**Background**

Fruit growers spend whole days with their arms above their heads, pruning vines and thinning fruit, and then stoop to lift crates. Many are elderly. They need a powered suit, worn over work clothes, that supports arms, trunk and legs. A small precision workshop will build ten suits a year for field use. It is a premium product: function comes before cost.

**Goals**

- Take 5 kg at each forearm, 10 kg in all, at full reach and when stooping.
- Let the shoulder rise to 130° and the elbow, hip and knee bend to 100°.
- Move a loaded shoulder at 20°/s and a loaded elbow at 35°/s.
- Leave the legs free for walking. After a sensed stumble they must be free within 0.3 s.
- Hold the load if power fails, and let the wearer lower it. Any joint must also come free by hand.
- Give way under overload instead of forcing a limb.
- Take commands, and an emergency stop, while both hands are busy.
- Work for two hours on one charge, at 24 V.

**Constraints**

- Mass: 25 kg.
- Width, standing with the forearms held forward: 800 mm at most, to pass between rows.
- Fit different wearers: 50 mm of adjustment in the back, 25 mm in the upper arm, and 50 mm each in thigh and lower leg.
- Fit a 280 mm work shoe whose toe must still bend.
- Work outdoors in rain, dust and plant sap.
- No moulds or press tools. Each suit is built by hand by one or two fitters.

The designer's answer:

## What each joint must lift

The arm held level is the clearest case. The load sits 471 mm from the shoulder: 5 kg × 9.81 × 0.471 m = 23 N m. The arm's own weight brings this to an estimated 30 N m, or 32 N m with the upper arm at its longest. The elbow needs 5 × 9.81 × 0.191 = 9.4 N m plus the forearm.

Stooping is worse. Each hip needs an estimated 24 N m at a 31° stoop and up to 45 N m in a deep one. None of this carries the wearer's own arms and trunk; the buyer must say how much of them the suit is to take, and the loads be worked out again.

The power is small: 31 N m at 22.5°/s is 12 W. Holding still, letting go and staying flat are the harder demands.

## One drive that holds, slips and lets go

| Drive | At 31 N m and 22.5°/s | Result |
|---|---|---|
| Electric motor and reducer | A 3,000 rpm motor needs 800:1. It also needs a brake, an overload clutch and a release that opens under load | Too many devices in one joint |
| Screw actuator across the joint | 620 N on a 50 mm lever | The lever dies away over the shoulder's 175° total range, and the rod fills the armpit |
| Ultrasonic motor and one planetary stage | 12:1 is enough, and the motor's friction face is brake and slip clutch | Chosen |

The rotor is pressed on the stator with 800 N. At a friction of 0.15 and a mean radius of 47 mm it slips at 5.6 N m, so a 12:1 joint slips at 67 N m. Gear friction raises that to about 75 N m when the limb is forced from outside. I size the structure for 75.

All eight drums share one housing, ring gear of 132 teeth and carrier. Only suns, planets and release knobs differ.

| Joint | Gears (sun/planet) | Rated / peak | Speed |
|---|---|---|---|
| Shoulder, hip, knee | 12/60, 12:1 | 31 / 50 N m | 22.5°/s |
| Elbow | 24/54, 6.5:1 | 17 / 27 N m | 41.5°/s |

A 50 × 66 × 8 crossed-roller ring carries the limb's side loads, so one bearing serves the output.

## Letting go under load

A dog clutch jams under torque and re-engages only in steps. Instead, an eccentric with 0.75 mm throw presses the rotor down through a disc spring. Half a turn takes the preload off, and the joint is free at any angle. A small servo at 700°/s does this in 180/700 = 0.26 s. A knob on the drum's side turns the same shaft.

The cam rests past dead centre, so a power cut leaves the joint holding. The price is a short stroke. The fitter must set the bridge above the motor closely, and set it again as the 0.3 mm lining wears. A worn brake could drop the load without warning. So each morning, with the suit on its stand and the drives off, every joint is pulled with a hand scale: to 60 N m, and at the elbows to 33. That is above the peaks of 50 and 27 N m, and below the 75 and 41 at which a sound brake slips. A joint that slips is set again before the suit is worn. Wear tests have to show whether once a day is often enough, and the hip springs must keep the hips' load below the test's.

## A shoulder with one motor

Three driven axes at each shoulder would add four drums to a suit that is already heavy. Only raising the arm needs power, so shrug, swing and tilt are free hinges that the wearer's body moves. The shrug bears the load only on its lower stop; above that, the wearer lifts arm and load. At the hip, splay and abduction are free too.

Each driven joint has a steel pin in an arc slot at 58 mm radius. At 75 N m it meets 1.3 kN. A rubber ring takes the touch and the steel takes the load.

## Down the back to the ground

Carrying the load on the shoulders would be lighter, but it tires the wearer it should help. Here the arms hang on a yoke and slider, which run on a 60 × 15 mm upright. The load goes on through a pelvis plate, the legs and the foot plates.

One M6 screw clamps the slider at any height. Its 7 kN gives about 1 kN of friction, against 21 kg of arms, harness and load, or 206 N.

The slider is 10 mm 7075. Where the screw's boss passes, (60 − 12) × 10²/6 = 800 mm³ remains. Both shoulders slipping give 150 N m, or 190 MPa. For the worst pose I estimate 320 MPa, still to be tested, against a yield of about 500. Notch and fatigue at the boss's hole have to be added.

Slotted laps set the limb lengths. A window between the slots of each leg tongue saves 24 g. It leaves (60 − 2 × 6 − 14) × 8²/6 = 363 mm³ against side loads, more than remains at the strain sensor's seat. The thigh links, of softer 6061, stay whole. The foot plate ends under the ball of the foot.

## Busy hands, wires and water

Commands are spoken. A stop button stands by the right collarbone and a release button by the left, both meant for the chin. The stop cuts the drives but moves no cam. Holding the release button eases the arms' brakes off over three seconds, and a second press does the legs'. A reserve on each driver works the servo with a flat pack.

The 24 V, 150 Wh pack sits at the waist. Boxes on upper arms and thighs each hold two driver boards, so the 130 V motor leads stay short. Cables hang in outside loops long enough for full travel. At the right shoulder they stand 100 mm or more out from the ring plate, at least 35 mm beyond the drum, and may catch twigs. A snag could pull the wearer over, so each loop needs a smooth cover that closes its gap to the suit and still allows full travel.

Drums have a lip seal at the output and an O-ring under the cover. Box covers press foam on the trays' edges.

## Ten suits, eighty drums

| Pieces | Material | Process, and what it asks of the shape |
|---|---|---|
| Housings, motor plates | 6061-T6 | Turned; bearing and gear seats in one chucking |
| Carriers, output flanges | 7075-T6 | Turned; dowel holes reamed as pairs |
| Suns, planets, pins, camshafts | 16MnCr5 | Turned, gears hobbed, hardened, ground |
| Ring gears | 42CrMo4 | Turned, broached straight through |
| Stators | Phosphor bronze | Turned, slotted, tips ground |
| Friction linings | Polyimide | Cut, bonded, lapped on the rotor |
| Ring plates | 6061-T6 | Laser cut, bored; through features only, so one plate serves both sides |
| Limb links | 7075-T6 | Laser cut, bored |
| Hinges, forks | 7075-T6, some 6061-T6 | Milled |
| Drum covers | 5052-H32 | Spun, 1 mm |
| Boxes, foot plates | 5052-H32 | Laser cut, folded |
| Shoulder pads, leg shells | 6061-T6 | Laser cut, rolled to large radii |
| Straps, liners, soles | Webbing, foam, rubber | Cut from sheet or roll |

Bearings, piezo rings, encoders, strain sensors, servos, connectors and the battery are bought.

## Building and servicing

Each drum is built from the output up: bearing, carrier, gears, motor plate, stator, rotor, bridge, cover. It is then bolted to its ring plate. Arms and legs are finished on the bench and hung with clevis pins. With its knob pulled off and one nut undone, a drum's cover lifts and gives access to the preload nuts.

## Check against the brief

| Target | Verdict |
|---|---|
| 5 kg at each forearm | Arms, with the shrug on its lower stop: an estimated 30 N m at the shortest setting, not yet shown to be within the rated 31; 32 N m at the longest, so missed there as a continuous rating. Cuffs 25 mm nearer the elbow must save 5 × 9.81 × 0.025 = 1.2 N m. There the left wrist buckle would meet the chest strap as the arm, swung inward, is lowered, so another place for the buckle has to be worked out. The 30.8 N m left is too near 31 for an estimate: the arm's weight, and the cuff's room at a fully bent elbow, must be checked. Hips: missed as a continuous rating; deep stoops need up to 45 N m, and a level trunk can pass the 50 N m peak. A spring at each hip, slack in walking, must give more than 50 − 31 = 19 N m; how much more a level trunk needs has to be worked out |
| Joint ranges | Met: shoulder 145° against 130°; elbow 120°, hip 115° and knee 120° against 100° |
| Speeds | Elbow met: 41.5°/s against 35. Shoulder 22.5°/s against 20, but only up to the rated torque, which its load may pass; with the upper arm at its longest, to be tested |
| Free legs, 0.3 s | 0.26 s of servo travel; sensing and the knee springs' letting go to be tested |
| Hold, lower, free by hand | Brakes hold to about 75 N m, against an estimated 32 at the shoulder and 45 at the hip; a level trunk has to be worked out. Lowering, and turning the knobs against their servos, to be tested |
| Give way | Slips at about 75 N m, at the elbows about 41; friction to be tested. The drives push with up to 50 and 27 N m before that; what an elderly limb bears has to be found, and the drives held below it |
| Hands-free command and stop | Both provided; the chin's reach and the voice in wind to be tested |
| Two hours at 24 V | Allows 75 W on average; to be tested |
| 25 kg | Missed: estimated 28.5 kg, nearly half of it in the legs, and springs and loop covers will add to it. The windows in the leg tongues save only 0.1 kg; will the buyer accept the rest? |
| 800 mm wide | Met without loop covers: 2 × (258 + 69) = 654 mm over the upper arm boxes, and about 730 mm over the cables at the shoulders. The covers may add (800 − 730)/2 = 35 mm a side |
| Adjustment | Met: back 60 mm against 50, upper arm 30 against 25, thigh and lower leg 60 each against 50 |
| 280 mm shoe | Met: the plate is 72 + 135 = 207 mm long, so 73 mm of toe overhangs it |
| Rain, dust, sap | Missed at the waist box: the terminal strip on top lies open and needs a sealed cover, and switch and charge jack need seals. The rest to be tested |
| No moulds or press tools | Met: made pieces are cut, turned, milled, folded, rolled, spun or wound. Two fitters can hang a leg of about 7 kg |
| Cost | Not costed |

There are three more weaknesses. The drives are too slow to walk with, and while the legs are free, pads and belt carry much of the suit. Under it an elderly wearer could fall, so knee springs must carry it, acting only while the foot is on the ground and letting go within 0.3 s of a sensed stumble; their force has to be found in walking tests. An arm lowered quite plumb meets the hip drum, so the wearer holds it well out or bends the elbow. An arm swung far inward and lowered meets the chest harness. Either can crush a hand, so the drive must stop lowering when the arm's strain sensor reads 5 N m less than the arm's angle and load ask for. The sensor sits 80 mm out from the shoulder's axis, so at the elbow that is 5/(0.28 − 0.08) = 25 N. The limit is to be tested on a dummy hand. With the drives off, only letting go of the release button stops the arm, so its sinking speed must be set on the dummy too.

Not yet in the model that follows, and holding up its release:

- Hip and knee springs, loop covers, the waist box's terminal cover and seals, the drives' force limit and their stop on a trapped hand.
- Cuffs nearer the elbow; the buyer must also accept the mass that remains, and say how much of the wearer's own arms and trunk the suit is to take.

design.py (build123d, millimetres) builds the pieces and their assembly, and ends with product, the parts list, where each made piece names the folder of its shop programs. Its other words: bodies: what moves as one, the first standing still; joins: how the copies of a body hold; joints: a tree, each at 0 in the pose drawn; stops: copies that meet at the end of a range; couples: gears, screws, belts and cables; springs: their two ends; cables: drawn only; order: each copy with the way it comes from, and how far; show: about six seconds of the product at work; stands: false if it is held, hung or bolted down; slings: cloth or cord fast to two bodies; yearly: how many are made in a year; spec: the ratings, loads, sizes and flows of such a product; drives: what moves each axis; tools: tool points with their payload; tolerances: datums, sizes and fits that matter, by piece. Part 1 of 5:

FILE: design.py
import math
from collections import defaultdict, namedtuple

from build123d import *


# ---------------------------------------------------------------- skeleton
# x is forward, y to the wearer's left, z up. The trunk's origin lies on the hip axis.
RIGHT, LEFT = 1, -1
UPPER_ARM, FOREARM = 280, 225
THIGH, SHANK, ANKLE_HEIGHT = 400, 400, 110
HIP_Y = 210  # outer face of the hip plate
SPINE_X = -104  # front face of the upright
SHRUG_Y, SHRUG_Z, SHOULDER_SLOPE = 18, 594, 15
SWING_AT = (152, 66)  # on the scapula link: outward, forward
SWING_LEAN = 9  # the swing pivot stands plumb across the sloping shoulder, and leans forward in the trunk so that a raised arm stays ahead
TILT_X = 71  # from the swing pivot out to the drum pin
DRUM_LEAD, DRUM_DROP = 42, 59  # shoulder axis ahead of and below the lug

# Ranges in degrees, from standing with the arms hanging; the spine slides in mm
RANGE = {"spine": (0, 60), "shrug": (0, 46), "swing": (-60, 40), "tilt": (-40, 45), "shoulder": (-30, 145), "elbow": (0, 120),
         "splay": (-15, 31), "abduction": (-12, 30), "hip": (-15, 115), "knee": (0, 120), "ankle": (-25, 25), "release": (0, 180)}
LEAN = 7
ARM_POSE = {RIGHT: {"shrug": 0, "swing": -4, "tilt": -2, "shoulder": 64, "elbow": 69},
            LEFT: {"shrug": 39, "swing": 37, "tilt": -28, "shoulder": 60, "elbow": 80}}
LEG_POSE = {"splay": 0, "abduction": 0, "hip": -3, "knee": 10, "ankle": 6}

# ---------------------------------------------------------------- threads and holes
PITCH = {3: 0.5, 4: 0.7, 5: 0.8, 6: 1, 8: 1.25}
TAP_DRILL = {3: 2.5, 4: 3.3, 5: 4.2, 6: 5, 8: 6.8}
CLEARANCE = {3: 3.4, 4: 4.5, 5: 5.5, 6: 6.6, 8: 8.5}
BUTTON_HEAD = {3: (5.7, 1.65, 2), 4: (7.6, 2.2, 2.5), 5: (9.5, 2.75, 3), 6: (10.5, 3.3, 4), 8: (14, 4.4, 5)}  # ISO 7380: across, high, key
SUNK_HEAD = 2.24  # ISO 10642, times the thread
E_CLIP, E_CLIP_PLAY = {3.2: (7, 0.6), 6: (12, 0.7)}, 0.05  # DIN 6799 by its groove: across, thick; and its play in the groove
DRILL_POINT = 118
LEAD_IN = 0.5
SLIP, TIGHT = 0.04, 0.03  # a fit's clearance off the shaft, and a press fit's interference
PIN_GRIP, PIN_OVER = 0.02, 0.01  # the hole for a pressed dowel is reamed this much under size, and the dowel is m6
UP, DOWN = (0, 0, 1), (0, 0, -1)

# kind: "plain", "flat" (flat bottom), "ream", "lead" (the chamfer at a hole's mouth), "tap" or "sunk"; d is the thread for the last two
Drilling = namedtuple("Drilling", "kind d places way depth through", defaults=[True])
Bend = namedtuple("Bend", "start end angle radius rolled", defaults=[False])  # the flange lies left of start -> end
Blank = namedtuple("Blank", "flat t bends base plane", defaults=[(), (0, 0), Plane.XY])


def polar(r, angle, centre=(0, 0)):
    return centre[0] + r * math.cos(math.radians(angle)), centre[1] + r * math.sin(math.radians(angle))


def ring_of(r, count, first=0):
    return [polar(r, first + 360 * k / count) for k in range(count)]


def grid(xs, ys):
    return [(x, y) for x in xs for y in ys]


def at_z(z, points):
    return [(x, y, z) for x, y in points]


# ---------------------------------------------------------------- joint drum
# z runs outward from the face that lies on the ring plate, x toward the cable socket.
# Cover: the inside of the spun sheet, as (radius, z, corner radius).
COVER_T, COVER_RIM_Z, COVER_SEAT_Z, STUD_D, STUD_L = 1, 2, 57, 6, 10
COVER_INSIDE = [(64.1, COVER_RIM_Z), (60.3, 59, 3.5), (55.5, 59, 2), (52.8, 55.8, 3), (22.5, 55.8, 3), (20.5, COVER_SEAT_Z, 2), (CLEARANCE[STUD_D] / 2, COVER_SEAT_Z)]
NOTCH_W, NOTCH_Z, COVER_PIN_AT, COVER_PIN_D, COVER_PIN_L = 20, 19.5, (0, 13), 2.5, 5  # the pin in the boss clocks the cover
NUT_D, NUT_H, NUT_FLATS, NUT_FLAT_H = 16, 7, 14, 3

# Output stage
SPIGOT_D, SPIGOT_Z, HOUSING_D, HOUSING_TOP = 84, -10, 106, 20
LOBES, LOBE_HALF, SCALLOP_W = 6, 16.5, 13  # the housing is scalloped between the lobes that take its screws
MOUNT_SCREWS, MOUNT_DOWEL, DOWEL_D, DOWEL_IN = [polar(48, angle) for angle in (60, 120, 240, 300)], [(48, 0)], 5, 6
OUTPUT_Z, OUTPUT_PILOT_D, OUTPUT_SCREWS, OUTPUT_DOWEL = -12, 25, ring_of(20, 6, 30), [(20, 0)]
ROLLER_BORE, ROLLER_D, ROLLER_Z, ROLLER_TOP = 50, 66, -4, 4  # crossed-roller ring CRBS 508, up to 0.13 under its width
SEAL_BORE, SEAL_D, SEAL_W = 55, 63, 5  # lip seal G 55 x 63 x 5
CLAMP_BORE, CLAMP_D, CLAMP_T, CLAMP_SCREWS = 61, 82, 3, ring_of(36.5, 6, 30)
SEAT_TOP = ROLLER_TOP - 0.15  # the narrowest rings still stand proud of their seats, so that clamp and carrier nip them
BALL_BORE, BALL_RACE_D, BALL_D, BALL_W, BALL_LIP_D = 6, 8.2, 13, 5, 11  # ball bearing 686
CARRIER_D, CARRIER_TOP, CARRIER_PILOT_D, CARRIER_PILOT_Z, FLANGE_FLOOR_Z = 58, 9.9, 24, 1.5, 0.3
CARRIER_SCREWS, CARRIER_SCREW_Z = ring_of(19, 3, 60), -4.5  # they go in from the output's side, so that the carrier lifts out with its planets
CARRIER_DOWELS, CARRIER_DOWEL_D, CARRIER_DOWEL_IN = [polar(16, 120), polar(16, 240)], 4, 5
MAGNET_BORE, MAGNET_D, MAGNET_T = 66, 80, 2  # absolute encoder: its ring lies on the spigot's end, and its head sits in the link
HEAD_X, HEAD_D, HEAD_L, HEAD_FLANGE_D, ENCODER_GAP = 36.5, 10, 6, 12, 0.4

# Planetary stage. The sun is shifted out and planets and ring are shifted in by as much.
MODULE, PRESSURE_ANGLE, SHIFT, BACKLASH, RING_TEETH = 0.6, 20, 0.4, 0.04, 132
Gearing = namedtuple("Gearing", "name sun planet first hole")  # teeth, the angle of the first planet on the carrier, and the holes that lighten a planet
FAST, SLOW = Gearing("Fast", 24, 54, 90, 5), Gearing("Slow", 12, 60, 30, 6)  # 6.5 to 1 and 12 to 1
GEARING = {"shoulder": SLOW, "elbow": FAST, "hip": SLOW, "knee": SLOW}
PLANET_Z, PLANET_W, PLANET_BORE, PLANET_HUB = 10, 8, 12, 2.4  # needle bush HK 0808
NEEDLE_GRIP = 0.03  # the seat of a drawn-cup bearing is this much under size
PLANET_SEAT = PLANET_BORE - NEEDLE_GRIP
PIN_D, PIN_STUB_D, PIN_HEAD_D, PIN_HEAD_H = 8, 6, 13, 1.2
RING_D, RING_Z, RING_TOP, RING_ADDENDUM = 88, 9.5, 18.5, 0.8
LOCK_Z, LOCK_DEPTH, LOCK_D, LOCK_L, DOG_D, DOG_L = 14, 2.5, 6, 10, 4, 3  # two dog-point screws ISO 4028 M6 x 10 hold the ring
SUN_Z, SUN_TOP, JOURNAL_D, SHAFT_SQUARE, SHAFT_THREAD, SHAFT_END = 11, 18.8, 5.99, 4.5, 4, 38.5

# Ultrasonic motor. It is drawn unloaded: under its preload of 800 N the webs of stator and rotor give 0.3 each, and the shaft sinks with them.
PLATE_D, PLATE_TOP, PLATE_RIM_BORE, PLATE_RIM_TOP, PLATE_PILOT_D, PLATE_PILOT_TOP = 124, 24, 118.2, 26, 18, 28.8
PLATE_SCREWS = [polar(48.5, angle) for angle in (67, 113, 247, 293)]
O_RING_BORE, O_RING_CORD, O_RING_Z, O_RING_GROOVE = 120, 3.5, 23, 4.4  # the cover squeezes it by 0.8, of which spinning may take 0.3; it is fitted with silicone grease
SHAFT_SEAL_W, LEAD_SLOT_X, LEAD_SLOT_W, LEAD_SLOT_L, LEAD_PLUG_Y = 3, 56, 5, 18, 4  # the socket's gasket shuts the slot
STATOR_D, STATOR_RING_BORE, TEETH_BORE, STATOR_HUB_D = 100, 80, 88, 40
STATOR_Z, WEB_Z, WEB_TOP, SLOT_Z, TEETH_Z = 24.5, 26, 27.3, 30, 33
STATOR_TEETH, SLOT_W, STATOR_SCREWS = 72, 1.5, ring_of(13, 4, 45)  # eight teeth to each of nine waves
PIEZO_T, LINING_T, LINING_D, LINING_BORE = 0.7, 0.3, 96, 91  # polyimide filled with MoS2, which takes epoxy; bonded, and lapped on the rotor
LIP_T, LIP_GAP, LIP_ROOT_D, ROTOR_D = 0.6, 1.5, 100, 102  # the lip under the lining bends back by as much as both webs cone, so that the track bears flat
ROTOR_Z, ROTOR_BOSS_D, ROTOR_TOP = 30, 34, 38
ROTOR_HUB_Z, ROTOR_NUT_Z, ROTOR_SQUARE, SQUARE_GRIP = 29, 36.3, 10, 0.01  # a steel hub is pressed into the rotor's square, and its nut draws it tight on the shaft's
THRUST_BORE, THRUST_D, THRUST_W, THRUST_WASHER_T, THRUST_Z = 15, 28, 4, 1, 33  # needle thrust bearing AXK 1528 with washers
HUB_RIM_BORE, HUB_TOP = 12, 36.8  # a rim round the nut keeps the upper washer centred while the preload is off
DISC_BORE, DISC_D, DISC_T, DISC_TOP = 12.2, 25, 0.9, 38.1  # disc spring DIN 2093 B 25: 1.6 high when free, and 800 N as it sits
PRESSER_D, PRESSER_TOP, PRESSER_SPIGOT, NUT_ROOM_D, NUT_ROOM_TOP = 17, 41.5, 0.6, 9, 39
SOCKET_SCREWS = grid([LEAD_SLOT_X], [-12.5, 12.5])
SOCKET_X, SOCKET_FACE, SOCKET_EAR, PLUG_X, PLUG_Z = 53.5, 61.5, 2.5, 72, 10.5
# N m at peak and rated (the face slips at 5.6: 800 N, friction 0.15, radius 47), and degrees a second at the rated torque
MOTOR_TORQUE, MOTOR_RATED, MOTOR_SPEED, MESH_EFFICIENCY = 4.6, 2.9, 270, 0.9

# Release. An eccentric with a needle roller puts the preload on, and rests past its dead centre against the servo's end stop.
# Half a turn, by the servo or by the knob, lets the preload off by degrees and frees the joint at any angle and under any load.
BRIDGE_Z, BRIDGE_HUB, BRIDGE_ARM_W, BRIDGE_ROOF = 40, (17, 12), 16, 1.8  # hub: half its length and width
BRIDGE_STEPS, BRIDGE_END = [(17, 55), (45, 51), (50, 46)], 60  # from which y on the arms are how high; they are stiff, to spare the cam's stroke and the studs
BRIDGE_STUDS, BRIDGE_STUD_L, BRIDGE_STUD_HOLE, BRIDGE_NUT_H = grid([0], [-56.5, 56.5]), 30, 4.2, 3.2  # two nuts on each set the bridge, with the cam let off, a quarter turn above where the rotor drags; again as the lining wears
CAM_Z, CAM_THROW, CAM_PAST, CAM_D, CAM_ROLLER_D, CAM_ROLLER_W = 48.25, 0.75, 5, 6, 12, 10  # needle roller NK 6/10
CAM_BUSH_D, CAM_NECK_D, CAM_CLIP_D = 8, 4, 3.2  # needle bush HK 0408 at the servo's end, and HK 0808 at the knob's
CAM_START, CAM_END, CAM_TANG, CAM_TANG_X, KNOB_SHAFT_D, KNOB_FLAT, KNOB_X = -59, 23, 2, 19.5, 6, 4.5, -50
KNOB_COLLAR_D, KNOB_SEAT_X, KNOB_D, KNOB_HOLE_D, KNOB_H = 10, -64.2, 20, 12, {"Arm": 7, "Leg": 14}
KNOB_GRIP, KNOB_SQUEEZE = 0.08, 0.15  # the knob's interference on its shaft, and the squeeze of the greased sealing bush's 1 mm wall
SERVO_X, SERVO_Y, SERVO_T, SERVO_SCREWS = (24, 52), (-7, 23), 10, grid([38], [-11, 27])
SERVO_VOLTS, SERVO_TORQUE, SERVO_RATED, SERVO_SPEED = 8, 0.8, 0.5, 700  # N m, and degrees a second. Clamping asks 0.4 N m; in letting off the spring helps, and the joint is free in 0.21 s

# ---------------------------------------------------------------- links
ARM_T, LEG_T, LINK_W, RING_PLATE_D = 6, 8, 60, 136
SOCKET_ANGLE = {"shoulder": 208, "elbow": 225, "hip": 320, "knee": 305}
STOP_PIN_D = 6  # the stops of the passive joints
# A driven joint's stop is a shouldered pin, pressed through the whole link and drawn onto its collar by a screw. A rubber ring takes the touch, and the steel beside it the load
STOP_R, STOP_SLOT_W, STOP_SPIGOT_D, STOP_COLLAR_D, STOP_COLLAR_T, STOP_HEAD_D, STOP_TOP = 58, 10, 10, 13, 1.2, 9, -0.5
STOP_THREAD_L, STOP_WASHER, BUFFER_BORE, BUFFER_D, BUFFER_W, BUFFER_GROOVE = 8, (5.3, 15, 1.2), 6.6, 9.6, 1.4, 2
SENSOR_KNURL = 0.09
SENSOR_X, SENSOR_D, SENSOR_SEAT_D, RECESS_D, RECESS_DEPTH = 80, 30, 20, 50, 1
LAP_Y, LAP_SLOT_W = 17, 6  # the laps give 30 mm more length on the arm and 30 mm either way on the leg
ARM_TONGUE_L, ARM_SLOT, ARM_LAP, ARM_NECK = 200, (122, 190), (122, 160), 100
LEG_TONGUE_L, LEG_SLOT, LEG_LAP, LEG_NECK = 218, (113, 207), (143, 177), 128
LEG_WINDOW = (120, 200, -7, 7, 7)  # between a leg tongue's slots: from and to along it and across it, and the corner radius
CUFF_X, CUFF_L, CUFF_T, CUFF_EDGE, CUFF_OUT, CUFF_WING, RAIL_WING = 175, 100, 2, 22, 39, 72, 16
CUFF_HOLE_Y, CUFF_END_X, CUFF_MID_X = 26, (-44, -36, 36, 44), 16
CLAMP_PLATE_L, CLAMP_PLATE_W, CLAMP_PLATE_T = 78, 29, 3
STRAP_W, STRAP_T, BELT_W, BUCKLE_L, BUCKLE_BAR = 30, 1.5, 50, 40, 4

# Driver box, in the frame of the drum that follows it
BOX_X, BOX_END, BOX_SLOPE, BOX_W, BOX_H, BOX_T = -190, -75, 15, 95, 75, 1.2
TRAY_X, TRAY_END, TRAY_T, TRAY_SCREWS = -201, -78, 2, grid([-160, -100], [0])
FOAM_T, FOAM_BITE = 3, 1  # closed-cell seals in the covers, and how far a tray's edge presses in
BOX_SCREW_X, BOX_SCREW_Z, PORT_X, PORT_Z = {1: (-182, -86), -1: (-182, -148)}, 12, -110, 25  # screws on top, and beside the port
PORT_W, PORT_H, PORT_SCREW, PORT_HOOD = 40, 18, 25, 14
PORT_FLANGE_W, PORT_FLANGE_H, PORT_FLANGE_T, GASKET_T, GASKET_FITTED, GASKET_HOLE = 60, 25, 1.5, 1, 0.8, 3.2
CLINCH_HOLE = 4.2  # for self-clinching nuts and standoffs M3
BOARD_L, BOARD_W, BOARD_T, BOARD_X, BOARD_HOLES = 100, 80, 1.6, -134, grid([-45, 45], [-36, 36])
LOW_POST, HIGH_POST, DRIVER_PLUGS = 8, 32, [(-15, -27), (15, -27)]  # motor and supply plug on the board

# ---------------------------------------------------------------- shoulder linkage
HINGE_PIN_D, HINGE_CLIP_D, BUSH_D, BUSH_L, BUSH_FLANGE = 8, 6, 10, 7.5, 1  # flanged bush 8 x 10 x 7.5
KNUCKLE_W, FORK_GAP, FORK_W, FORK_LEAD = 28, 30.3, 45, 1
KNUCKLE_R, KNUCKLE_FLOOR, TAIL_UNDER, TAIL_TOP, TAIL_END = 11, 12, -5, 7, 63
TAIL_SCREWS = grid([38, 56], [-8, 8])
YOKE_L, YOKE_WEB, CHEEK_TOP, YOKE_LEG = 64, 10, 10, 32
YOKE_SCREWS = grid([-13, 13], [SHRUG_Z - 32, SHRUG_Z - 47])  # y, z
SCAPULA_T, SCAPULA_START, PIVOT_BOSS_R, POST_AT, POST_NECK_Z = 8, 30, 26, (88, -12), 12.5
PIVOT_STOP_R, SLEEVE_BORE = 20, 8.2
# Swing pivot, along its own axis from the boss on the scapula link: the plate's web lies between two needle thrust bearings on a steel post
SWING_BOSS_D, SWING_BOSS_H, SWING_SPIGOT_D, SWING_SPIGOT_L, SWING_FLANGE_T, SWING_CAP_T = 28, 5.5, 12, 2, 5.8, 5.5
SWING_SEAT_D, SWING_SEAT_DEPTH, SWING_WEB, SWING_BUSH_D, SWING_PIN = 31.6, 4.8, 4, 17, (-8, 14)
SWING_SHIM_D, SWING_SHIM_T = 14, 0.5  # each stack is measured, and its shim chosen from 0.2 to 0.8 in steps of 0.01, for 0 to 0.01 of preload
SKIRT_BORE, SKIRT_D, SWING_SEAL_CORD, SWING_SEAL_GAP = 28.3, 31, 1.5, 1.2  # skirts on post and cap press greased O-rings on the web, and shut both bearings in
SHOULDER_T, SHOULDER_W, SHOULDER_BACK, POCKET_X, POCKET_W, POCKET_Z, FORK_FLOOR = 15, 55, 29, (-21, 38), 42, 13, 10
WINDOW_X, WINDOW_W = (43, 53), 22
LUG_FACE, LUG_BASE_T, LUG_L, LUG_H, LUG_SCREW_Y, LUG_DOWEL_Y = 17, 6, 60, 20, 22, 10
ANCHOR_Y, ANCHOR_L, HOOK_NECK_D, HOOK_W = 38, 10, 4, 2.5
SPRING_D, SPRING_WIRE, SPRING_COILS, SPRING_FREE = 11, 0.8, 52, 54  # free length over the hooks

# ---------------------------------------------------------------- spine, pads and waist
UPRIGHT_W, UPRIGHT_T, UPRIGHT_Z, UPRIGHT_TOP, GROOVE_W, GROOVE_DEPTH = 60, 15, 55, 570, 4, 2
MOUTH_W, MOUTH_T, TRACK_W, TRACK_T, UPRIGHT_HOLE_Y = 24, 3, 34, 7, 22.5
SLIDER_W, SLIDER_T, SLIDER_GAP, SLIDER_Z = 44, 10, 1, 340
SLIDER_FLARE = (390, 445)  # between these heights it widens to the upright's width, for the arms' moment
SHOE_L, SHOE_Z, SHOE_PLAY, SHOE_SCREW = 40, (362, 488), 0.2, 11
SET_Z, SET_D, SET_L, SET_WASHER = 458, 6, 20, (6.4, 18, 1.6)  # a screw in a slot of the upright clamps the back at any length: 7 kN, and 1 kN of friction
SET_BOSS_D, SET_SPIGOT_D, SET_SPIGOT_L = 16, 12, 8  # its nut is a boss in the slider, which bears on the floor of the track
CLIP_Z, CLIP_OFF, CLIP_RISE, CLIP_BORE, CABLE_D = 420, 10, 9, 12, 5.5
BRACE_T, BRACE_W, BRACE_Z, BRACE_YAW, BRACE_BEND = 6, 14, 505, 15, 30
BRACE_LINE = [(BRACE_BEND + 4, 0), (72, 27, 25), (86, 48, 9), (116, 48)]  # outward, downward
BRACE_ROOT, BRACE_SCREWS = grid([11], [-16, 16]), [(53, 13.5), (108, 48)]
PAD_T, LINER_T, PAD_TOP, PAD_SLOPE, PAD_OUT = 3, 8, 572, 17, 165
PAD_PATH = [(199, -96), (148, 0, 65), (0, 0, 50), (0, -104)]  # the outside, from the tongue on the chest to the shoulder blade
BUTTON_AT, MICROPHONE_AT, CHEST_SCREWS = (54, -112), (54, -144), [(10, -122), (24, -117)]
PODS_AT = {RIGHT: {"Stop button": BUTTON_AT}, LEFT: {"Release button": BUTTON_AT, "Microphone": MICROPHONE_AT}}
# From each tongue a strap runs down the chest, through a cam buckle, to the belt, and a suspender goes on to the thigh strap. The tail is long enough for the spine's slide
CHEST_Y, CHEST_LAP, CHEST_TAIL, ADJUSTER_Z, ADJUSTER_RISE, SUSPENDER_Y, STRAP_BEND = 70, 9, 95, 260, 8, 90, 3
STERNUM_Z = 400  # a strap across the chest closes the harness
COLLAR_X, COLLAR_R, COLLAR_T, COLLAR_H, COLLAR_Z, COLLAR_DIP = -54, 50, 10, 30, 587, 12
COLLAR_HALF, NECK_REST_W, NECK_REST_H = 64, 22, 26
NECK_SCREWS, NECK_FLOOR = grid([-5.5, 5.5], [-8]), 8  # y, z from the collar's middle
HANGER_AT, HANGER_D = (15, 4.5), 8  # x, z of the eye by which the suit hangs upright
PELVIS_T, PELVIS_H, PELVIS_Z = 8, 76, 167
PELVIS_SCREWS, BELT_Z = grid([-UPRIGHT_HOLE_Y, UPRIGHT_HOLE_Y], [PELVIS_Z - 24, PELVIS_Z + 24]), 80  # y, z
HINGE_WEB, HINGE_BACK, HINGE_FRONT, HINGE_SCREW_Z = 14, 17, 14, 14
# Each leg swings sideways about a pin above its hip drum, held by an arm that turns about the upright splay pin
SPLAY_Z, HIP_LUG_L, HIP_LUG_H, HIP_LUG_BASE, HIP_FORK_W, HIP_FORK_FLOOR, HIP_FORK_TIP, HIP_BAR_T = 92, 50, 27, 16, 70, 15, 9, 9
HIP_LUG_SCREWS, HIP_LUG_DOWELS = grid([-9, 9], [-8.5, 8.5]), grid([-19, 19], [0])
WAIST_BLOCK_L, WAIST_BLOCK_T, WAIST_BLOCK_H = 140, 24, 24
WAIST_PAD_W, WAIST_PAD_T, WAIST_PAD_Z, WAIST_PAD_TOP = 100, 15, 50, 238
BELT_HALF, BELT_DEPTH, BELT_R, BELT_FRONT_R = 155, 232, 95, 60
# Waist box: x to the wearer's right, y up from the hip axis, z backward from the pelvis plate
PACK_W, PACK_BOTTOM, PACK_TOP, PACK_DEPTH, PACK_LIP = 180, 8, PELVIS_Z + PELVIS_H / 2, 62, 18
BATTERY, BATTERY_Y, BATTERY_PAD_T, BATTERY_SCREW_X = (130, 72, 44), 148, 5, 78
BATTERY_SQUEEZE, CRADLE_T, CRADLE_W, CRADLE_LIP, DRIP_LIP, SEAL_STRIP_W = 1.5, 1.5, 50, 24, 9, 8
CONTROLLER_PLUGS = {"supply": (42, -6), "relay": (42, 16), "upper": (0, 31), "lower": (20, -31)}
CONTROLLER_AT, RELAY_AT, FUSE_AT = (-26, 64), (58, 88), (58, 54)
TOP_PORT_X, STRIP_X, PACK_PORT_Z, SWITCH_X, JACK_X, PACK_SCREW_Y = -16, 52, 40, 48, 72, (35, 180)

# ---------------------------------------------------------------- legs
SPACER, SPACER_X = (30, 50, 15), 272
# The outside of a leg shell. x: its middle on the link, from which its straps and rows of screws count; front: it lies on that side of the leg
Wrap = namedtuple("Wrap", "half depth r height t x straps rows front")
THIGH_WRAP, SHIN_WRAP = Wrap(84, 160, 60, 80, 4, 222, [0], [-23, 23], -1), Wrap(66, 126, 40, 170, 2.5, SPACER_X, [-62, 50], [0], 1)
# A cranked bracket holds the thigh shell high enough to clear the calf in a full squat, and reaches over the tongue at any length of the leg
BRACKET_X, BRACKET_RISER, BRACKET_STEP, BRACKET_ROWS, STRAP_GROOVE = (192, 299), (250, 262), 8.5, (270, 292), 2
SHELL_LINER_T, KEY_HOLE_D, SHANK_WINDOWS = 6, 11, [(192, 252, 28), (292, 366, 20)]  # windows: from, to, width
PIVOT_D, PIVOT_BUSH_D, PIVOT_GRIP, PIVOT_WASHER_T, PIVOT_HEAD_D, PIVOT_HEAD_T = 14, 16, 10, 1, 24, 2
ANKLE_PLATE_W, ANKLE_SCREWS = 56, grid([-16, 16], [-56, -78])
FOOT_T, SOLE_T, FOOT_W, HEEL_X, TOE_X, FOOT_IN, FOOT_TAB_H, FOOT_BEND = 4, 6, 104, -72, 135, 74, 58, 6  # the plate ends under the ball of the foot
INSTEP_X, INSTEP_H, INSTEP_SCREW_Z, HEEL_STRAP_Z, STRAP_TAB_Y, STRAP_TAB_H = 80, 90, 17, 38, 59, 25


# ================================================================ modelling helpers
def corners(path, closed=False):
    """For each point of a path of (x, y[, radius]): where its rounding begins and ends, and the turn there (left is positive)."""
    spots, found = [Vector(p[0], p[1]) for p in path], []
    for k, here in enumerate(spots):
        if not closed and k in (0, len(spots) - 1):
            found.append((here, here, 0))
            continue
        come, go = (here - spots[k - 1]).normalized(), (spots[(k + 1) % len(spots)] - here).normalized()
        turn = math.atan2(come.cross(go).Z, come.dot(go))
        back = (path[k][2] if len(path[k]) > 2 else 0) * math.tan(abs(turn) / 2)
        found.append((here - come * back, here + go * back, math.degrees(turn)))
    return found


def outline(path):
    """The face inside a closed path of (x, y[, corner radius])."""
    found, edges = corners(path, closed=True), []
    for point, (a, b, _), (following, _, _) in zip(path, found, found[1:] + found[:1]):
        if (b - a).length > 1e-6:
            edges.append(Edge.make_tangent_arc(a, Vector(point[0], point[1]) - a, b))
        if (following - b).length > 1e-6:
            edges.append(Edge.make_line(b, following))
    face = Face(Wire(edges))
    return face if face.normal_at().Z > 0 else -face


def beside(path, gap):
    """An open path moved to its right by gap, its roundings with it."""
    spots, moved = [Vector(p[0], p[1]) for p in path], []
    ways = [(b - a).normalized() for a, b in zip(spots, spots[1:])]
    for point, here, come, go in zip(path, spots, ways[:1] + ways, ways + ways[-1:]):
        there = here + (come + go).cross(Vector(UP)) * (gap / (1 + come.dot(go)))
        moved.append((there.X, there.Y, *(r + gap * math.copysign(1, come.cross(go).Z) for r in point[2:])))
    return moved


def chamfered(section):
    """The points of a section of (radius, z[, chamfer]), with its chamfers cut."""
    points = []
    for k, (r, z, *size) in enumerate(section):
        for other in (section[k - 1], section[(k + 1) % len(section)]) if size else ():
            step = (Vector(other[0], other[1]) - Vector(r, z)).normalized() * size[0]
            points.append((r + step.X, z + step.Y))
        points += [] if size else [(r, z)]
    return points


def half_section(section):
    """A turned piece's half section, ready to revolve about z."""
    return Plane.XZ * outline(chamfered(section))


def tube(bore, d, z, top):
    return [(bore / 2, z), (d / 2, z), (d / 2, top), (bore / 2, top)]


def drilled_depth(holes):
    """How far the drill's full diameter goes: past the thread or the reamer in a blind hole."""
    return holes.depth + (0 if holes.through else {"tap": 3 * PITCH.get(holes.d, 0), "ream": 1}.get(holes.kind, 0))


def drill_size(holes):
    return {"tap": TAP_DRILL.get(holes.d), "sunk": CLEARANCE.get(holes.d), "ream": round(holes.d - 0.2, 1)}.get(holes.kind, holes.d)


def drill(*patterns):
    """Takes hole patterns out of the piece that is being built."""
    for holes in patterns:
        r, core, deep = holes.d / 2, drill_size(holes) / 2, drilled_depth(holes)
        if holes.kind == "lead":
            wall = [(r + LEAD_IN, 0), (0, r + LEAD_IN)]
        elif holes.kind == "sunk":
            wall = [(r * SUNK_HEAD, 0), (core, r * SUNK_HEAD - core), (core, deep), (0, deep)]
        elif holes.through or holes.kind == "flat":
            wall = [(r, 0), (r, deep), (0, deep)]
        else:
            wall = [(r, 0), (r, holes.depth), *([(core, holes.depth), (core, deep)] if core < r else []), (0, deep + core / math.tan(math.radians(DRILL_POINT / 2)))]
        cutter = Solid.revolve(half_section([(0, 0), *wall]), 360, Axis.Z)
        add([Plane(place, z_dir=holes.way) * cutter for place in holes.places], mode=Mode.SUBTRACT)


def other_end(holes):
    """The same through holes, from their other end."""
    return holes._replace(places=[tuple(Vector(place) + Vector(holes.way) * holes.depth) for place in holes.places], way=tuple(-Vector(holes.way)))


def lead_in(holes):
    return holes._replace(kind="lead")


def k_factor(bend, t):
    return 0.38 if bend.radius <= t else 0.43 if bend.radius <= 3 * t else 0.5


def allowance(angle, radius, t):
    return math.radians(abs(angle)) * (radius + k_factor(Bend(0, 0, angle, radius), t) * t)


def folds(blank):
    """Each bend's zone in the flat, and where the panels before and after it come to lie. Bends are listed from the base outward."""
    zones = []
    for bend in blank.bends:
        a, b = Vector(bend.start), Vector(bend.end)
        across = Vector(UP).cross(b - a).normalized() * allowance(bend.angle, bend.radius, blank.t)
        zones.append((a - across / 2, b - across / 2, across))
    strips = [Face(Wire.make_polygon([a, b, b + across, a + across])) for a, b, across in zones]
    panels = blank.flat.cut(*strips).faces() if strips else [blank.flat]
    nearest = lambda point: min(range(len(panels)), key=lambda k: panels[k].distance_to(point))
    places, hinges = {nearest(Vector(blank.base)): blank.plane.location}, []
    for bend, (a, b, across) in zip(blank.bends, zones):
        hinge = Axis(a + Vector(0, 0, blank.t + bend.radius if bend.angle > 0 else -bend.radius), b - a)
        before = places[nearest((a + b) / 2)]
        places[nearest((a + b) / 2 + across)] = before * Pos(hinge.position) * Location((0, 0, 0), hinge.direction, bend.angle) * Pos(-hinge.position - across)
        hinges.append((a, b, hinge if bend.angle > 0 else Axis(hinge.position, a - b), abs(bend.angle), before))
    return [(panels[k], place) for k, place in places.items()], hinges


def folded(blank):
    """The solid that a flat blank gives when it is bent."""
    (panels, hinges), rise = folds(blank), Vector(0, 0, blank.t)
    parts = [place * Solid.extrude(panel, rise) for panel, place in panels]
    parts += [place * Solid.revolve(Face(Wire.make_polygon([a, b, b + rise, a + rise])), angle, hinge) for a, b, hinge, angle, place in hinges]
    return parts[0].fuse(*parts[1:], tol=1e-4).clean() if hinges else parts[0]


def on_sheet(blank, point, top=True):
    """Where a point of the flat lies on the bent piece: on the upper or lower face, with z pointing out of it."""
    place = min(folds(blank)[0], key=lambda found: found[0].distance_to(Vector(point)))[1]
    return place * (Pos(*point, blank.t) if top else Pos(*point, 0) * Rot(180, 0, 0))


def sheet_holes(blank, kind, d, points, top=True):
    """A pattern that is drilled after bending, through one panel."""
    spots = [on_sheet(blank, point, top) for point in points]
    return Drilling(kind, d, [tuple(spot.position) for spot in spots], tuple(-spots[0].z_axis.direction), blank.t)


def unrolled(path, t):
    """A strip that lies on the right of a path: where its straights begin and end in the flat, and its rolled bends as (middle, angle, radius)."""
    found, straights, rolls, run = corners(path), [], [], 0
    for point, (_, start, _), (end, _, turn) in zip(path[1:], found, found[1:]):
        straights.append((run, run := run + (end - start).length))
        if turn:
            radius = point[2] - t * (turn < 0)
            rolls.append((run + allowance(turn, radius, t) / 2, turn, radius))
            run += allowance(turn, radius, t)
    return straights, rolls


def band(path, t, flat, spans, frame=Location()):
    """The blank of such a strip. The path lies in the frame's xy; spans gives the flat's two edges at each bend."""
    straights, rolls = unrolled(path, t)
    start, second = (Vector(p[:2]) for p in beside(path, t)[:2])
    plane = Plane(frame * Plane(start, x_dir=second - start, z_dir=Vector(UP).cross(second - start)).location)
    bends = [Bend((x, high), (x, low), angle, radius, True) for (x, angle, radius), (low, high) in zip(rolls, spans)]
    return Blank(flat, t, bends, (straights[0][1] / 2, 0.8 * spans[0][0] + 0.2 * spans[0][1]), plane)


def strip(path, t, width, corner=0, holes=(), d=0, frame=Location()):
    """A strip of even width. A hole is (its straight, how far from that straight's middle, how far across[, its own diameter])."""
    straights, rolls = unrolled(path, t)
    with BuildSketch() as flat:
        add(outline([(x, y, corner) for x, y in ((0, -width / 2), (straights[-1][1], -width / 2), (straights[-1][1], width / 2), (0, width / 2))]))
        for k, along, across, *own in holes:
            with Locations((sum(straights[k]) / 2 + along, across)):
                Circle((sum(own) or d) / 2, mode=Mode.SUBTRACT)
    return band(path, t, flat.face(), [(-width / 2, width / 2)] * len(rolls), frame)


def pierced(face, *patterns):
    """A flat with round holes; each pattern is (diameter, points)."""
    with BuildSketch() as flat:
        add(face)
        for d, points in patterns:
            with Locations(points):
                Circle(d / 2, mode=Mode.SUBTRACT)
    return flat.face()


def rectangle(x0, x1, y0, y1, r=0):
    return outline([(x0, y0, r), (x1, y0, r), (x1, y1, r), (x0, y1, r)])


def disc(d):
    return Face(Wire.make_circle(d / 2))


def arc_slot(r, width, start, end):
    with BuildSketch() as slot:
        SlotArc(Edge.make_three_point_arc(polar(r, start), polar(r, (start + end) / 2), polar(r, end)), width)
    return slot.face()


def block(x0, x1, y0, y1, z0, z1, r=0, mode=Mode.ADD):
    """Adds a block with rounded upright edges to the piece that is being built, or takes it away."""
    extrude(Pos(0, 0, z0) * rectangle(x0, x1, y0, y1, r), z1 - z0, mode=mode)


def plain(blank, *holes):
    """A piece that is cut from sheet, bent and drilled."""
    with BuildPart() as piece:
        add(folded(blank))
        drill(*holes)
    return piece.part


def left_hand(part):
    return mirror(part, Plane.XZ)


# ================================================================ joint drum
def orbit(gearing):
    return MODULE * (gearing.sun + gearing.planet) / 2


def ratio(gearing):
    return 1 + RING_TEETH / gearing.sun


def tip_radius(teeth, shift):
    return MODULE * (teeth / 2 + 1 + shift)


def half_tooth(teeth, shift, thinner, r):
    """Half the angle that an involute tooth takes at radius r."""
    alpha = math.radians(PRESSURE_ANGLE)
    roll = math.acos(min(MODULE * teeth / 2 * math.cos(alpha) / r, 1))
    return math.degrees((math.pi / 2 + 2 * shift * math.tan(alpha) - thinner / MODULE) / teeth + math.tan(alpha) - alpha - math.tan(roll) + roll)


def spur_outline(teeth, shift):
    """A spur gear with a tooth on +x."""
    tip = tip_radius(teeth, shift)
    root = tip - 2.25 * MODULE
    radii, edges = (root, (root + tip) / 2, tip), []
    for middle in (360 * k / teeth for k in range(teeth)):
        rise, fall = ([polar(r, middle + way * half_tooth(teeth, shift, BACKLASH, r)) for r in radii] for way in (-1, 1))
        following = polar(root, middle + 360 / teeth - half_tooth(teeth, shift, BACKLASH, root))
        edges += [Edge.make_three_point_arc(*rise), Edge.make_line(rise[2], fall[2]), Edge.make_three_point_arc(*fall[::-1]), Edge.make_line(fall[0], following)]
    return Face(Wire(edges))


RING_TIP_R, RING_ROOT_R = MODULE * (RING_TEETH / 2 - SHIFT - RING_ADDENDUM), MODULE * (RING_TEETH / 2 - SHIFT + 1.25)


def ring_teeth():
    """The broach's outline, with a gap of the ring on +x."""
    flank = [(r, half_tooth(RING_TEETH, -SHIFT, -BACKLASH, r)) for r in (RING_TIP_R, (RING_TIP_R + RING_ROOT_R) / 2, RING_ROOT_R)]
    return [polar(r, 360 * k / RING_TEETH + way * angle) for k in range(RING_TEETH) for way in (-1, 1) for r, angle in flank[::-way]]


MAGNET_TOP = SPIGOT_Z + MAGNET_T
HOUSING = [(SEAL_D / 2, SPIGOT_Z, LEAD_IN), ((MAGNET_BORE - SLIP) / 2, SPIGOT_Z, 0.3), ((MAGNET_BORE - SLIP) / 2, MAGNET_TOP), ((SPIGOT_D - SLIP) / 2, MAGNET_TOP, LEAD_IN),
           ((SPIGOT_D - SLIP) / 2, 0), (HOUSING_D / 2, 0, LEAD_IN), (HOUSING_D / 2, HOUSING_TOP, LEAD_IN), (RING_D / 2, HOUSING_TOP, LEAD_IN), (RING_D / 2, RING_Z),
           (CLAMP_D / 2 + 0.5, RING_Z), (CLAMP_D / 2 + 0.5, SEAT_TOP), (ROLLER_D / 2, SEAT_TOP, LEAD_IN), (ROLLER_D / 2, ROLLER_Z), (SEAL_D / 2, ROLLER_Z)]
HOUSING_UNDER = [Drilling("tap", 5, at_z(0, MOUNT_SCREWS), UP, 11.5, False), Drilling("ream", DOWEL_D - PIN_GRIP, at_z(0, MOUNT_DOWEL), UP, DOWEL_IN + 0.5, False)]
HOUSING_OVER = [Drilling("tap", 3, at_z(SEAT_TOP, CLAMP_SCREWS), DOWN, 6.5, False), Drilling("tap", 3, at_z(HOUSING_TOP, PLATE_SCREWS), DOWN, 7, False)]
HOUSING_SIDES = [Drilling("tap", LOCK_D, [(way * HOUSING_D / 2, 0, LOCK_Z)], (-way, 0, 0), (HOUSING_D - RING_D) / 2 + 1) for way in (-1, 1)]


def scallops():
    return [arc_slot(HOUSING_D / 2, SCALLOP_W, 360 * k / LOBES + LOBE_HALF, 360 * (k + 1) / LOBES - LOBE_HALF) for k in range(LOBES)]


def make_housing():
    with BuildPart() as housing:
        revolve(half_section(HOUSING), Axis.Z)
        for scallop in scallops():
            extrude(scallop, HOUSING_TOP, dir=UP, mode=Mode.SUBTRACT)
        drill(*HOUSING_UNDER, *HOUSING_OVER, *HOUSING_SIDES)
    return housing.part


OUTPUT_FLANGE = [(0, OUTPUT_Z - 4), ((OUTPUT_PILOT_D - SLIP) / 2, OUTPUT_Z - 4, LEAD_IN), ((OUTPUT_PILOT_D - SLIP) / 2, OUTPUT_Z),
                 (SEAL_BORE / 2, OUTPUT_Z, LEAD_IN), (SEAL_BORE / 2, ROLLER_Z, LEAD_IN), (ROLLER_BORE / 2, ROLLER_Z), (ROLLER_BORE / 2, SEAT_TOP, LEAD_IN),
                 (CARRIER_PILOT_D / 2, SEAT_TOP, LEAD_IN), (CARRIER_PILOT_D / 2, CARRIER_PILOT_Z - 0.2), (BALL_LIP_D / 2, CARRIER_PILOT_Z - 0.2),
                 (BALL_LIP_D / 2, FLANGE_FLOOR_Z), (0, FLANGE_FLOOR_Z)]
OUTPUT_HOLES = [Drilling("tap", 5, at_z(OUTPUT_Z, OUTPUT_SCREWS), UP, SEAT_TOP - OUTPUT_Z), Drilling("ream", DOWEL_D - PIN_GRIP, at_z(OUTPUT_Z, OUTPUT_DOWEL), UP, DOWEL_IN + 0.5, False),
                Drilling("plain", CLEARANCE[4], at_z(OUTPUT_Z, CARRIER_SCREWS), UP, SEAT_TOP - OUTPUT_Z), Drilling("flat", 8, at_z(OUTPUT_Z, CARRIER_SCREWS), UP, CARRIER_SCREW_Z - OUTPUT_Z, False)]
OUTPUT_OVER = Drilling("ream", CARRIER_DOWEL_D - PIN_GRIP, at_z(SEAT_TOP, CARRIER_DOWELS), DOWN, CARRIER_DOWEL_IN + 0.5, False)


def make_output_flange():
    with BuildPart() as flange:
        revolve(half_section(OUTPUT_FLANGE), Axis.Z)
        drill(*OUTPUT_HOLES, OUTPUT_OVER)
    return flange.part


def bearing_clamp_blank():
    return Blank(pierced(disc(CLAMP_D), (CLAMP_BORE, [(0, 0)]), (CLEARANCE[3], CLAMP_SCREWS)), CLAMP_T, base=(CLAMP_D / 2 - 2, 0))


def make_bearing_clamp():
    return plain(bearing_clamp_blank())


CARRIER = [(BALL_D / 2, CARRIER_PILOT_Z, 0.3), ((CARRIER_PILOT_D - SLIP) / 2, CARRIER_PILOT_Z, LEAD_IN), ((CARRIER_PILOT_D - SLIP) / 2, ROLLER_TOP),
           (CARRIER_D / 2, ROLLER_TOP, 1), (CARRIER_D / 2, CARRIER_TOP, LEAD_IN), (BALL_LIP_D / 2, CARRIER_TOP, LEAD_IN),
           (BALL_LIP_D / 2, CARRIER_PILOT_Z + BALL_W), (BALL_D / 2, CARRIER_PILOT_Z + BALL_W)]
CARRIER_HOLES = [Drilling("ream", PIN_STUB_D, at_z(CARRIER_TOP, [p for g in (FAST, SLOW) for p in ring_of(orbit(g), 3, g.first)]), DOWN, CARRIER_TOP - ROLLER_TOP),
                 Drilling("tap", 4, at_z(CARRIER_TOP, CARRIER_SCREWS), DOWN, CARRIER_TOP - ROLLER_TOP)]
CARRIER_DOWEL_HOLES = Drilling("ream", CARRIER_DOWEL_D, at_z(CARRIER_TOP, CARRIER_DOWELS), DOWN, CARRIER_TOP - ROLLER_TOP)


def make_carrier():
    """One carrier takes either set of planets. Two dowels pass its torque to the output flange."""
    with BuildPart() as carrier:
        revolve(half_section(CARRIER), Axis.Z)
        drill(*CARRIER_HOLES, CARRIER_DOWEL_HOLES)
    return carrier.part


PIN_STUB_L, PIN_JOURNAL_L = 5.5, PLANET_W + 0.2


def planet_pin_section(stock=0):
    stub, journal, top = (PIN_STUB_D + TIGHT) / 2 + stock, PIN_D / 2 + stock, PIN_JOURNAL_L + PIN_HEAD_H
    return [(0, -PIN_STUB_L), (stub, -PIN_STUB_L, 0.4), (stub, 0), (journal, 0), (journal, PIN_JOURNAL_L), (PIN_HEAD_D / 2, PIN_JOURNAL_L), (PIN_HEAD_D / 2, top, 0.3), (0, top)]


def make_planet_pin():
    with BuildPart() as pin:
        revolve(half_section(planet_pin_section()), Axis.Z)
    return pin.part


def planet_section(gearing, stock=0):
    bore, tip = PLANET_SEAT / 2 - stock, tip_radius(gearing.planet, -SHIFT)
    return [(bore, 0, LEAD_IN), (tip, 0), (tip, PLANET_W), (bore, PLANET_W, LEAD_IN)]


def planet_holes(gearing):
    return Drilling("plain", gearing.hole, at_z(PLANET_W, ring_of(PLANET_BORE / 2 + PLANET_HUB + gearing.hole / 2, 6)), DOWN, PLANET_W)


def make_planet(gearing):
    with BuildPart() as planet:
        extrude(spur_outline(gearing.planet, -SHIFT), PLANET_W)
        Hole(PLANET_SEAT / 2)
        chamfer(planet.edges().filter_by(lambda edge: edge.is_closed), LEAD_IN)
        drill(planet_holes(gearing))
    return planet.part


def make_fast_planet():
    return make_planet(FAST)


def make_slow_planet():
    return make_planet(SLOW)


RELIEF_D, RELIEF_W = 3.1, 1.1
THREAD_Z = ROTOR_NUT_Z - RELIEF_W


def sun_section(wheel_r, stock=0):
    """The shaft floats in its bearings, so that the preload reaches the stator. Its threaded end takes the rotor nut."""
    r, end = JOURNAL_D / 2 + stock, SHAFT_THREAD / 2
    return [(0, CARRIER_PILOT_Z), (r, CARRIER_PILOT_Z, LEAD_IN), (r, SUN_Z), (wheel_r, SUN_Z), (wheel_r, SUN_TOP), (r, SUN_TOP), (r, THREAD_Z, 0.3), (end, THREAD_Z), (end, SHAFT_END, 0.4), (0, SHAFT_END)]


def shaft_square(across):
    return rectangle(-across / 2, across / 2, -across / 2, across / 2)

def make_sun_shaft(gearing):
    with BuildPart() as shaft:
        revolve(half_section(sun_section(tip_radius(gearing.sun, SHIFT) - 2.3 * MODULE)), Axis.Z)
        extrude(Pos(0, 0, SUN_Z) * spur_outline(gearing.sun, SHIFT), SUN_TOP - SUN_Z)
        revolve(half_section(tube(RELIEF_D, BALL_BORE, THREAD_Z, THREAD_Z + RELIEF_W)), Axis.Z, mode=Mode.SUBTRACT)
        extrude(Pos(0, 0, ROTOR_HUB_Z) * (disc(2 * BALL_BORE) - shaft_square(SHAFT_SQUARE + SQUARE_GRIP)), THREAD_Z - ROTOR_HUB_Z, mode=Mode.SUBTRACT)
    return shaft.part


def make_fast_sun():
    return make_sun_shaft(FAST)


def make_slow_sun():
    return make_sun_shaft(SLOW)


RING_GEAR = [(RING_TIP_R - 0.1, RING_Z), ((RING_D - SLIP) / 2, RING_Z, LEAD_IN), ((RING_D - SLIP) / 2, RING_TOP, LEAD_IN), (RING_TIP_R - 0.1, RING_TOP)]
RING_LOCKS = [Drilling("flat", DOG_D + 0.05, [(way * RING_D / 2, 0, LOCK_Z)], (-way, 0, 0), LOCK_DEPTH, False) for way in (-1, 1)]


def make_ring_gear():
    with BuildPart() as ring:
        revolve(half_section(RING_GEAR), Axis.Z)
        extrude(Pos(0, 0, RING_Z) * outline(ring_teeth()), RING_TOP - RING_Z, mode=Mode.SUBTRACT)
        drill(*RING_LOCKS)
    return ring.part


PLATE_BALL_Z = HOUSING_TOP + SHAFT_SEAL_W
MOTOR_PLATE = [(BALL_D / 2, HOUSING_TOP, LEAD_IN), (RING_D / 2 - 3.5, HOUSING_TOP), (RING_D / 2 - 3.5, RING_TOP + 0.05), ((RING_D - SLIP) / 2, RING_TOP + 0.05, 0.3),
               ((RING_D - SLIP) / 2, HOUSING_TOP), (PLATE_D / 2, HOUSING_TOP), (PLATE_D / 2, PLATE_RIM_TOP, 0.3),
               ((PLATE_PILOT_D - SLIP) / 2, PLATE_RIM_TOP), ((PLATE_PILOT_D - SLIP) / 2, PLATE_PILOT_TOP, LEAD_IN), (BALL_LIP_D / 2, PLATE_PILOT_TOP),
               (BALL_LIP_D / 2, PLATE_BALL_Z + BALL_W), (BALL_D / 2, PLATE_BALL_Z + BALL_W)]
PLATE_RECESSES = {"seat of the stator": (PLATE_PILOT_D - SLIP, PLATE_RIM_BORE, STATOR_Z, PLATE_RIM_TOP), "floor": (STATOR_HUB_D, PLATE_RIM_BORE, PLATE_TOP, STATOR_Z)}
MOTOR_PLATE_OVER = [Drilling("sunk", 3, at_z(PLATE_TOP, PLATE_SCREWS), DOWN, PLATE_TOP - HOUSING_TOP), Drilling("tap", 3, at_z(STATOR_Z, STATOR_SCREWS), DOWN, STATOR_Z - HOUSING_TOP)]
MOTOR_PLATE_UNDER = [Drilling("tap", d, at_z(HOUSING_TOP, points), UP, PLATE_TOP - HOUSING_TOP) for d, points in ((3, SOCKET_SCREWS), (4, BRIDGE_STUDS))]


def lead_slot(play=0):
    x, y = LEAD_SLOT_W / 2 - play, LEAD_SLOT_L / 2 - play
    return rectangle(LEAD_SLOT_X - x, LEAD_SLOT_X + x, -y, y, 2)


def make_motor_plate():
    """It shuts the greased gear room off from the dry motor room."""
    with BuildPart() as plate:
        revolve(half_section(MOTOR_PLATE), Axis.Z)
        for groove in (*PLATE_RECESSES.values(), (O_RING_BORE, PLATE_D, O_RING_Z - O_RING_GROOVE / 2, O_RING_Z + O_RING_GROOVE / 2)):
            revolve(half_section(tube(*groove)), Axis.Z, mode=Mode.SUBTRACT)
        extrude(Pos(0, 0, HOUSING_TOP) * lead_slot(), PLATE_TOP - HOUSING_TOP, mode=Mode.SUBTRACT)
        drill(*MOTOR_PLATE_OVER, *MOTOR_PLATE_UNDER)
    return plate.part


def stator_section(stock=0):
    over = TEETH_Z + stock
    return [(PLATE_PILOT_D / 2, STATOR_Z, LEAD_IN), (STATOR_HUB_D / 2, STATOR_Z), (STATOR_HUB_D / 2, WEB_Z), (STATOR_D / 2, WEB_Z), (STATOR_D / 2, over),
            (TEETH_BORE / 2, over), (TEETH_BORE / 2, SLOT_Z), (STATOR_RING_BORE / 2, SLOT_Z), (STATOR_RING_BORE / 2, WEB_TOP), (PLATE_PILOT_D / 2, WEB_TOP)]


STATOR_HOLES = Drilling("plain", CLEARANCE[3], at_z(WEB_TOP, STATOR_SCREWS), DOWN, WEB_TOP - STATOR_Z)


def make_stator():
    """The tips of its teeth are ground, and lapped flat to a micron once the piezo ring is bonded on."""
    with BuildPart() as stator:
        revolve(half_section(stator_section()), Axis.Z)
        with BuildSketch(Plane.XY.offset(SLOT_Z)):
            with PolarLocations((STATOR_D + TEETH_BORE) / 4, STATOR_TEETH):
                Rectangle((STATOR_D - TEETH_BORE) / 2 + 2, SLOT_W)
        extrude(amount=TEETH_Z - SLOT_Z, mode=Mode.SUBTRACT)
        drill(STATOR_HOLES)
    return stator.part


def lining_blank():
    return Blank(pierced(disc(LINING_D), (LINING_BORE, [(0, 0)])), LINING_T, base=((LINING_D + LINING_BORE) / 4, 0))


def make_lining():
    return plain(lining_blank())


LIP_Z, ROTOR_PILOT_HOLE, HUB_PILOT_HOLE = TEETH_Z + LINING_T, ROTOR_SQUARE - 0.2, SHAFT_SQUARE - 0.1
ROTOR_WEB_Z, THRUST_PILOT_D, THRUST_SEAT_D = LIP_Z + LIP_T + LIP_GAP, THRUST_BORE - 0.1, THRUST_D + 0.6
ROTOR = [(ROTOR_PILOT_HOLE / 2, ROTOR_Z), (ROTOR_BOSS_D / 2, ROTOR_Z, LEAD_IN), (ROTOR_BOSS_D / 2, LIP_Z), (ROTOR_D / 2, LIP_Z), (ROTOR_D / 2, ROTOR_TOP, LEAD_IN),
         (THRUST_SEAT_D / 2, ROTOR_TOP, LEAD_IN), (THRUST_SEAT_D / 2, THRUST_Z), (ROTOR_PILOT_HOLE / 2, THRUST_Z)]


def make_rotor():
    with BuildPart() as rotor:
        revolve(half_section(ROTOR), Axis.Z)
        for groove in (tube(ROTOR_BOSS_D, LINING_BORE, LIP_Z, ROTOR_WEB_Z), tube(LINING_BORE, LIP_ROOT_D, LIP_Z + LIP_T, ROTOR_WEB_Z)):
            revolve(half_section(groove), Axis.Z, mode=Mode.SUBTRACT)
        extrude(Pos(0, 0, ROTOR_Z) * shaft_square(ROTOR_SQUARE), THRUST_Z - ROTOR_Z, mode=Mode.SUBTRACT)
    return rotor.part


ROTOR_HUB = [(HUB_PILOT_HOLE / 2, ROTOR_HUB_Z), ((ROTOR_SQUARE - SLIP) / 2, ROTOR_HUB_Z, LEAD_IN), ((ROTOR_SQUARE - SLIP) / 2, ROTOR_Z), (THRUST_PILOT_D / 2, ROTOR_Z, 1),
             (THRUST_PILOT_D / 2, HUB_TOP), (HUB_RIM_BORE / 2, HUB_TOP), (HUB_RIM_BORE / 2, ROTOR_NUT_Z), (HUB_PILOT_HOLE / 2, ROTOR_NUT_Z)]


def make_rotor_hub():
    """It takes the torque from the rotor's large square to the shaft's small one. Its head centres the thrust bearing."""
    with BuildPart() as hub:
        revolve(half_section(ROTOR_HUB), Axis.Z)
        extrude(Pos(0, 0, ROTOR_Z) * (disc(THRUST_D) - shaft_square(ROTOR_SQUARE + TIGHT)), THRUST_Z - ROTOR_Z, mode=Mode.SUBTRACT)
        extrude(Pos(0, 0, ROTOR_HUB_Z) * shaft_square(SHAFT_SQUARE), ROTOR_NUT_Z - ROTOR_HUB_Z, mode=Mode.SUBTRACT)
    return hub.part


def pressure_plate_section(stock=0):
    spigot, r, under = DISC_BORE / 2 - 0.15, PRESSER_D / 2 - 0.05, DISC_TOP - PRESSER_SPIGOT
    return [(0, NUT_ROOM_TOP), (NUT_ROOM_D / 2, NUT_ROOM_TOP), (NUT_ROOM_D / 2, under), (spigot, under, 0.3), (spigot, DISC_TOP), (r, DISC_TOP), (r, PRESSER_TOP + stock, LEAD_IN), (0, PRESSER_TOP + stock)]


def make_pressure_plate():
    with BuildPart() as plate:
        revolve(half_section(pressure_plate_section()), Axis.Z)
    return plate.part


SHELF_TOP, WINDOW_TOP, HUB_X, HUB_Y = CAM_Z - SERVO_T / 2, COVER_SEAT_Z - BRIDGE_ROOF, *BRIDGE_HUB
BRIDGE_HOLES = [Drilling("plain", BRIDGE_STUD_HOLE, at_z(BRIDGE_STEPS[-1][1], BRIDGE_STUDS), DOWN, BRIDGE_STEPS[-1][1] - BRIDGE_Z), Drilling("tap", 3, at_z(SHELF_TOP, SERVO_SCREWS), DOWN, SHELF_TOP - BRIDGE_Z),
                Drilling("plain", STUD_D, [(0, 0, COVER_SEAT_Z)], DOWN, BRIDGE_ROOF), Drilling("ream", COVER_PIN_D - PIN_GRIP, at_z(COVER_SEAT_Z, [COVER_PIN_AT]), DOWN, COVER_PIN_L - COVER_T + 0.5, False)]
BRIDGE_SEATS = [Drilling("ream", d - NEEDLE_GRIP, [(-HUB_X, 0, CAM_Z)], (1, 0, 0), depth) for d, depth in ((PLANET_BORE, HUB_X), (CAM_BUSH_D, 2 * HUB_X))]
BRIDGE_WINDOW = Drilling("flat", PRESSER_D, [(0, 0, BRIDGE_Z)], UP, WINDOW_TOP - BRIDGE_Z, False)


def bridge_plan(shelf=False):
    """The beam, or the beam with the shelf that carries the servo."""
    x, (ear, low), (_, high) = BRIDGE_ARM_W / 2, *SERVO_SCREWS
    hub = [(HUB_X, -HUB_Y, 3), (HUB_X, HUB_Y, 3)]
    front = [(HUB_X, -HUB_Y, 5), (ear + 4, low - 5, 3), (ear + 4, high + 4, 3), (ear - 5, high + 4, 3), (HUB_X, HUB_Y, 5)] if shelf else hub
    arm = [(x, HUB_Y, 4.5), (x, BRIDGE_END, 3), (-x, BRIDGE_END, 3), (-x, HUB_Y, 4.5)]
    return outline(front + arm + [(-px, -py, r) for px, py, r in hub + arm])


def make_cam_bridge():
    with BuildPart() as bridge:
        extrude(Pos(0, 0, BRIDGE_Z) * bridge_plan(), COVER_SEAT_Z - BRIDGE_Z)
        extrude(Pos(0, 0, BRIDGE_Z) * bridge_plan(shelf=True), SHELF_TOP - BRIDGE_Z)
        for y, z in BRIDGE_STEPS:
            for way in (1, -1):
                block(-HUB_X, HUB_X, way * y, way * (BRIDGE_END + 1), z, COVER_SEAT_Z, mode=Mode.SUBTRACT)
        drill(*BRIDGE_HOLES, BRIDGE_WINDOW, lead_in(BRIDGE_WINDOW), *BRIDGE_SEATS, lead_in(BRIDGE_SEATS[0]))
    return bridge.part


ECCENTRIC, CAM_CLIP_X = (-CAM_ROLLER_W / 2 - 0.2, PRESSER_D / 2 - 0.2), HUB_X + 0.1


def camshaft_section(bar=PIN_D, stock=0):
    """Its z runs along the drum's x."""
    tail, neck = (KNOB_SHAFT_D - SLIP) / 2, CAM_NECK_D / 2 + stock
    return [(0, CAM_START), (tail, CAM_START, LEAD_IN), (tail, KNOB_X), (bar / 2, KNOB_X, 0.3 + (bar - PIN_D) / 2), (bar / 2, ECCENTRIC[1]), (neck, ECCENTRIC[1]), (neck, CAM_END, 0.3), (0, CAM_END)]


def eccentric(stock=0):
    return Pos(CAM_THROW, 0) * disc(CAM_D + 2 * stock)
